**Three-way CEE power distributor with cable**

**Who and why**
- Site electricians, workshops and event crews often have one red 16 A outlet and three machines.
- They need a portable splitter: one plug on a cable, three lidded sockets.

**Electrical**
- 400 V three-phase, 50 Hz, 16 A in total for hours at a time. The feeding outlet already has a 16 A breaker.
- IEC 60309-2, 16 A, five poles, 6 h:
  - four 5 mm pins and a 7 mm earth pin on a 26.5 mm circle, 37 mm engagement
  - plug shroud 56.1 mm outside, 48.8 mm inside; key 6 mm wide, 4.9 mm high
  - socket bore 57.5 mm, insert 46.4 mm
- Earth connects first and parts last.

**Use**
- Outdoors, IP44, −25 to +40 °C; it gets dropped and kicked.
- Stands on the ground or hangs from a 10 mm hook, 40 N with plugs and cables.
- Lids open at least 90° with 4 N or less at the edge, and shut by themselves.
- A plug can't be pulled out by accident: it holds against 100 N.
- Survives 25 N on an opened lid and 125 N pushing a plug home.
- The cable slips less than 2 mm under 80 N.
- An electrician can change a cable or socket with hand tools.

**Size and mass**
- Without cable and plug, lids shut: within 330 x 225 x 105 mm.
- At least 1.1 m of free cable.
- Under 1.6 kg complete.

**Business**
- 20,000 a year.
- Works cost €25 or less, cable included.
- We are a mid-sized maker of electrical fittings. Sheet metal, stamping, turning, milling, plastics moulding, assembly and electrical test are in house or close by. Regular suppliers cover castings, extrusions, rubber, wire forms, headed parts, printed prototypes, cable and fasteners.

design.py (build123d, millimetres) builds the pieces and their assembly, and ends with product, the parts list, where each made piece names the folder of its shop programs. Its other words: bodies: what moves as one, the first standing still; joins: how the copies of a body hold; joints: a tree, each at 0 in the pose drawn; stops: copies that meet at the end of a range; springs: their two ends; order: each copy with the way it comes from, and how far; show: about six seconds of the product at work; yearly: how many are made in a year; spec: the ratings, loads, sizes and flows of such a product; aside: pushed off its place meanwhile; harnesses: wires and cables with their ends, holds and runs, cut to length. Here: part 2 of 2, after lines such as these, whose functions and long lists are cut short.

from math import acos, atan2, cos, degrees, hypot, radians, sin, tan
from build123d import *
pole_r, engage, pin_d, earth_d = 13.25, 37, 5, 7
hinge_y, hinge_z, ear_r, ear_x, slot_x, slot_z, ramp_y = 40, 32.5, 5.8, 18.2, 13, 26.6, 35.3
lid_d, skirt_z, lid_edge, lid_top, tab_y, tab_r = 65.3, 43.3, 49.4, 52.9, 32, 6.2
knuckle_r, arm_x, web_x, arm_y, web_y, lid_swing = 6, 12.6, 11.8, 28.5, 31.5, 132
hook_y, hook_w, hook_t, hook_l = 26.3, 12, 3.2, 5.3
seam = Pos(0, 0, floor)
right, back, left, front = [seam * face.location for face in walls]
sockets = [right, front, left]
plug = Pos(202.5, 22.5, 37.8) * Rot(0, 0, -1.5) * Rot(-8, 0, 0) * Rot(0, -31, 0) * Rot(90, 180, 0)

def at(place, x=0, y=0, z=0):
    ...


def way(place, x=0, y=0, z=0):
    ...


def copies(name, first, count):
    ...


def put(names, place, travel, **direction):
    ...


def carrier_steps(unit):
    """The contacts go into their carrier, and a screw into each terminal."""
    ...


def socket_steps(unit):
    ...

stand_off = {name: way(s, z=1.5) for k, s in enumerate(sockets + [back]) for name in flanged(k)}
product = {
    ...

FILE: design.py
    "order": [
        # The sockets are wired loose on the bench, where a driver reaches every terminal; then the shells close round them
        *[step for unit in range(3) for step in socket_steps(unit)],
        {"group": "cover", "steps": [{"put": ["End cover-1"]}, put(["Cable gland-1"], back, 15, z=1), put(["Gasket-4"], back, 15, z=-1)]},
        put(["@cover"], back, 20, z=1),
        {"group": "plug front", "steps": [*carrier_steps(3), put(["Plug shroud-1"], plug, 50, z=-1), put(["Pin plate-1"], plug, 55, z=-1),
                                          put(["Carrier screw-4"], plug, 25, z=1), put(["Plug O-ring-1"], plug, 25, z=1)]},
        {"put": ["@plug front"], "from": [0, 0, 1], "travel": 60},
        # Nut, collet, seal and grip are threaded on the cable before it is wired, and slide home here
        put(["Plug grip-1"], plug, 30, z=1), put(copies("Plug screw", 1, 2), plug, 60, z=-1),
        put(["Cable seal-1"], plug, 20, z=1), put(["Collet-1"], plug, 20, z=1), put(["Gland nut-1"], plug, 35, z=1),
        # The shells close while the flanges stand off them; only then are these screwed home, square onto their gaskets
        {**put(["Lower shell-1"], seam, 50, z=-1), "aside": stand_off},
        {"group": "top", "steps": [{"put": ["Upper shell-1"]}, put(copies("Seam cord", 1, 4), seam, 10, z=-1)]},
        {**put(["@top"], seam, 50, z=1), "aside": stand_off},
        put(copies("Shell screw", 1, 2), seam, 55, z=1), put(copies("Shell screw", 3, 2), seam, 55, z=-1),
        *[{"put": copies("Flange screw", 4 * k + first, 2), "path": [way(s, z=25), way(s, y=40 * side)]}
          for k, s in enumerate(sockets + [back]) for first, side in ((1, -1), (3, 1))],
    ],
    "show": [{"move": {"front lid": 110}, "seconds": 1.2}, {"move": {"right lid": 110, "left lid": 110}, "seconds": 1.5},
             {"move": {"front lid": lid_swing}, "seconds": 1}, {"move": {"front lid": 0}, "seconds": 0.8},
             {"move": {"right lid": 0, "left lid": 0}, "seconds": 1.2}],
    "spec": {"volts": 400, "amps": 16, "hz": 50, "ka": 10, "watts_lost": 19, "ip": 44, "grams": 1350, "use": "outdoor",
             # A finger forces a lid against its stop; a plug is pulled against a lid's hook; a plug is pushed home
             "loads": [{"joint": "front lid", "newtons": 30},
                       {"on": "Lid-1", "newtons": 120, "at": at(right, 0, -hook_y, skirt_z + 1),
                        "way": way(right, 0, -hook_y - hinge_y, skirt_z + 1 - hinge_z)},
                       {"on": "Terminal carrier-3", "newtons": 150, "way": way(left, z=-1)}],
             "mates": [["Plug shroud-1", "CEE 16 5 plug", at(plug, z=engage), way(plug, z=-1)],
                       *[[f"Socket body-{k + 1}", "CEE 16 5 socket"] for k in range(3)]]},
}
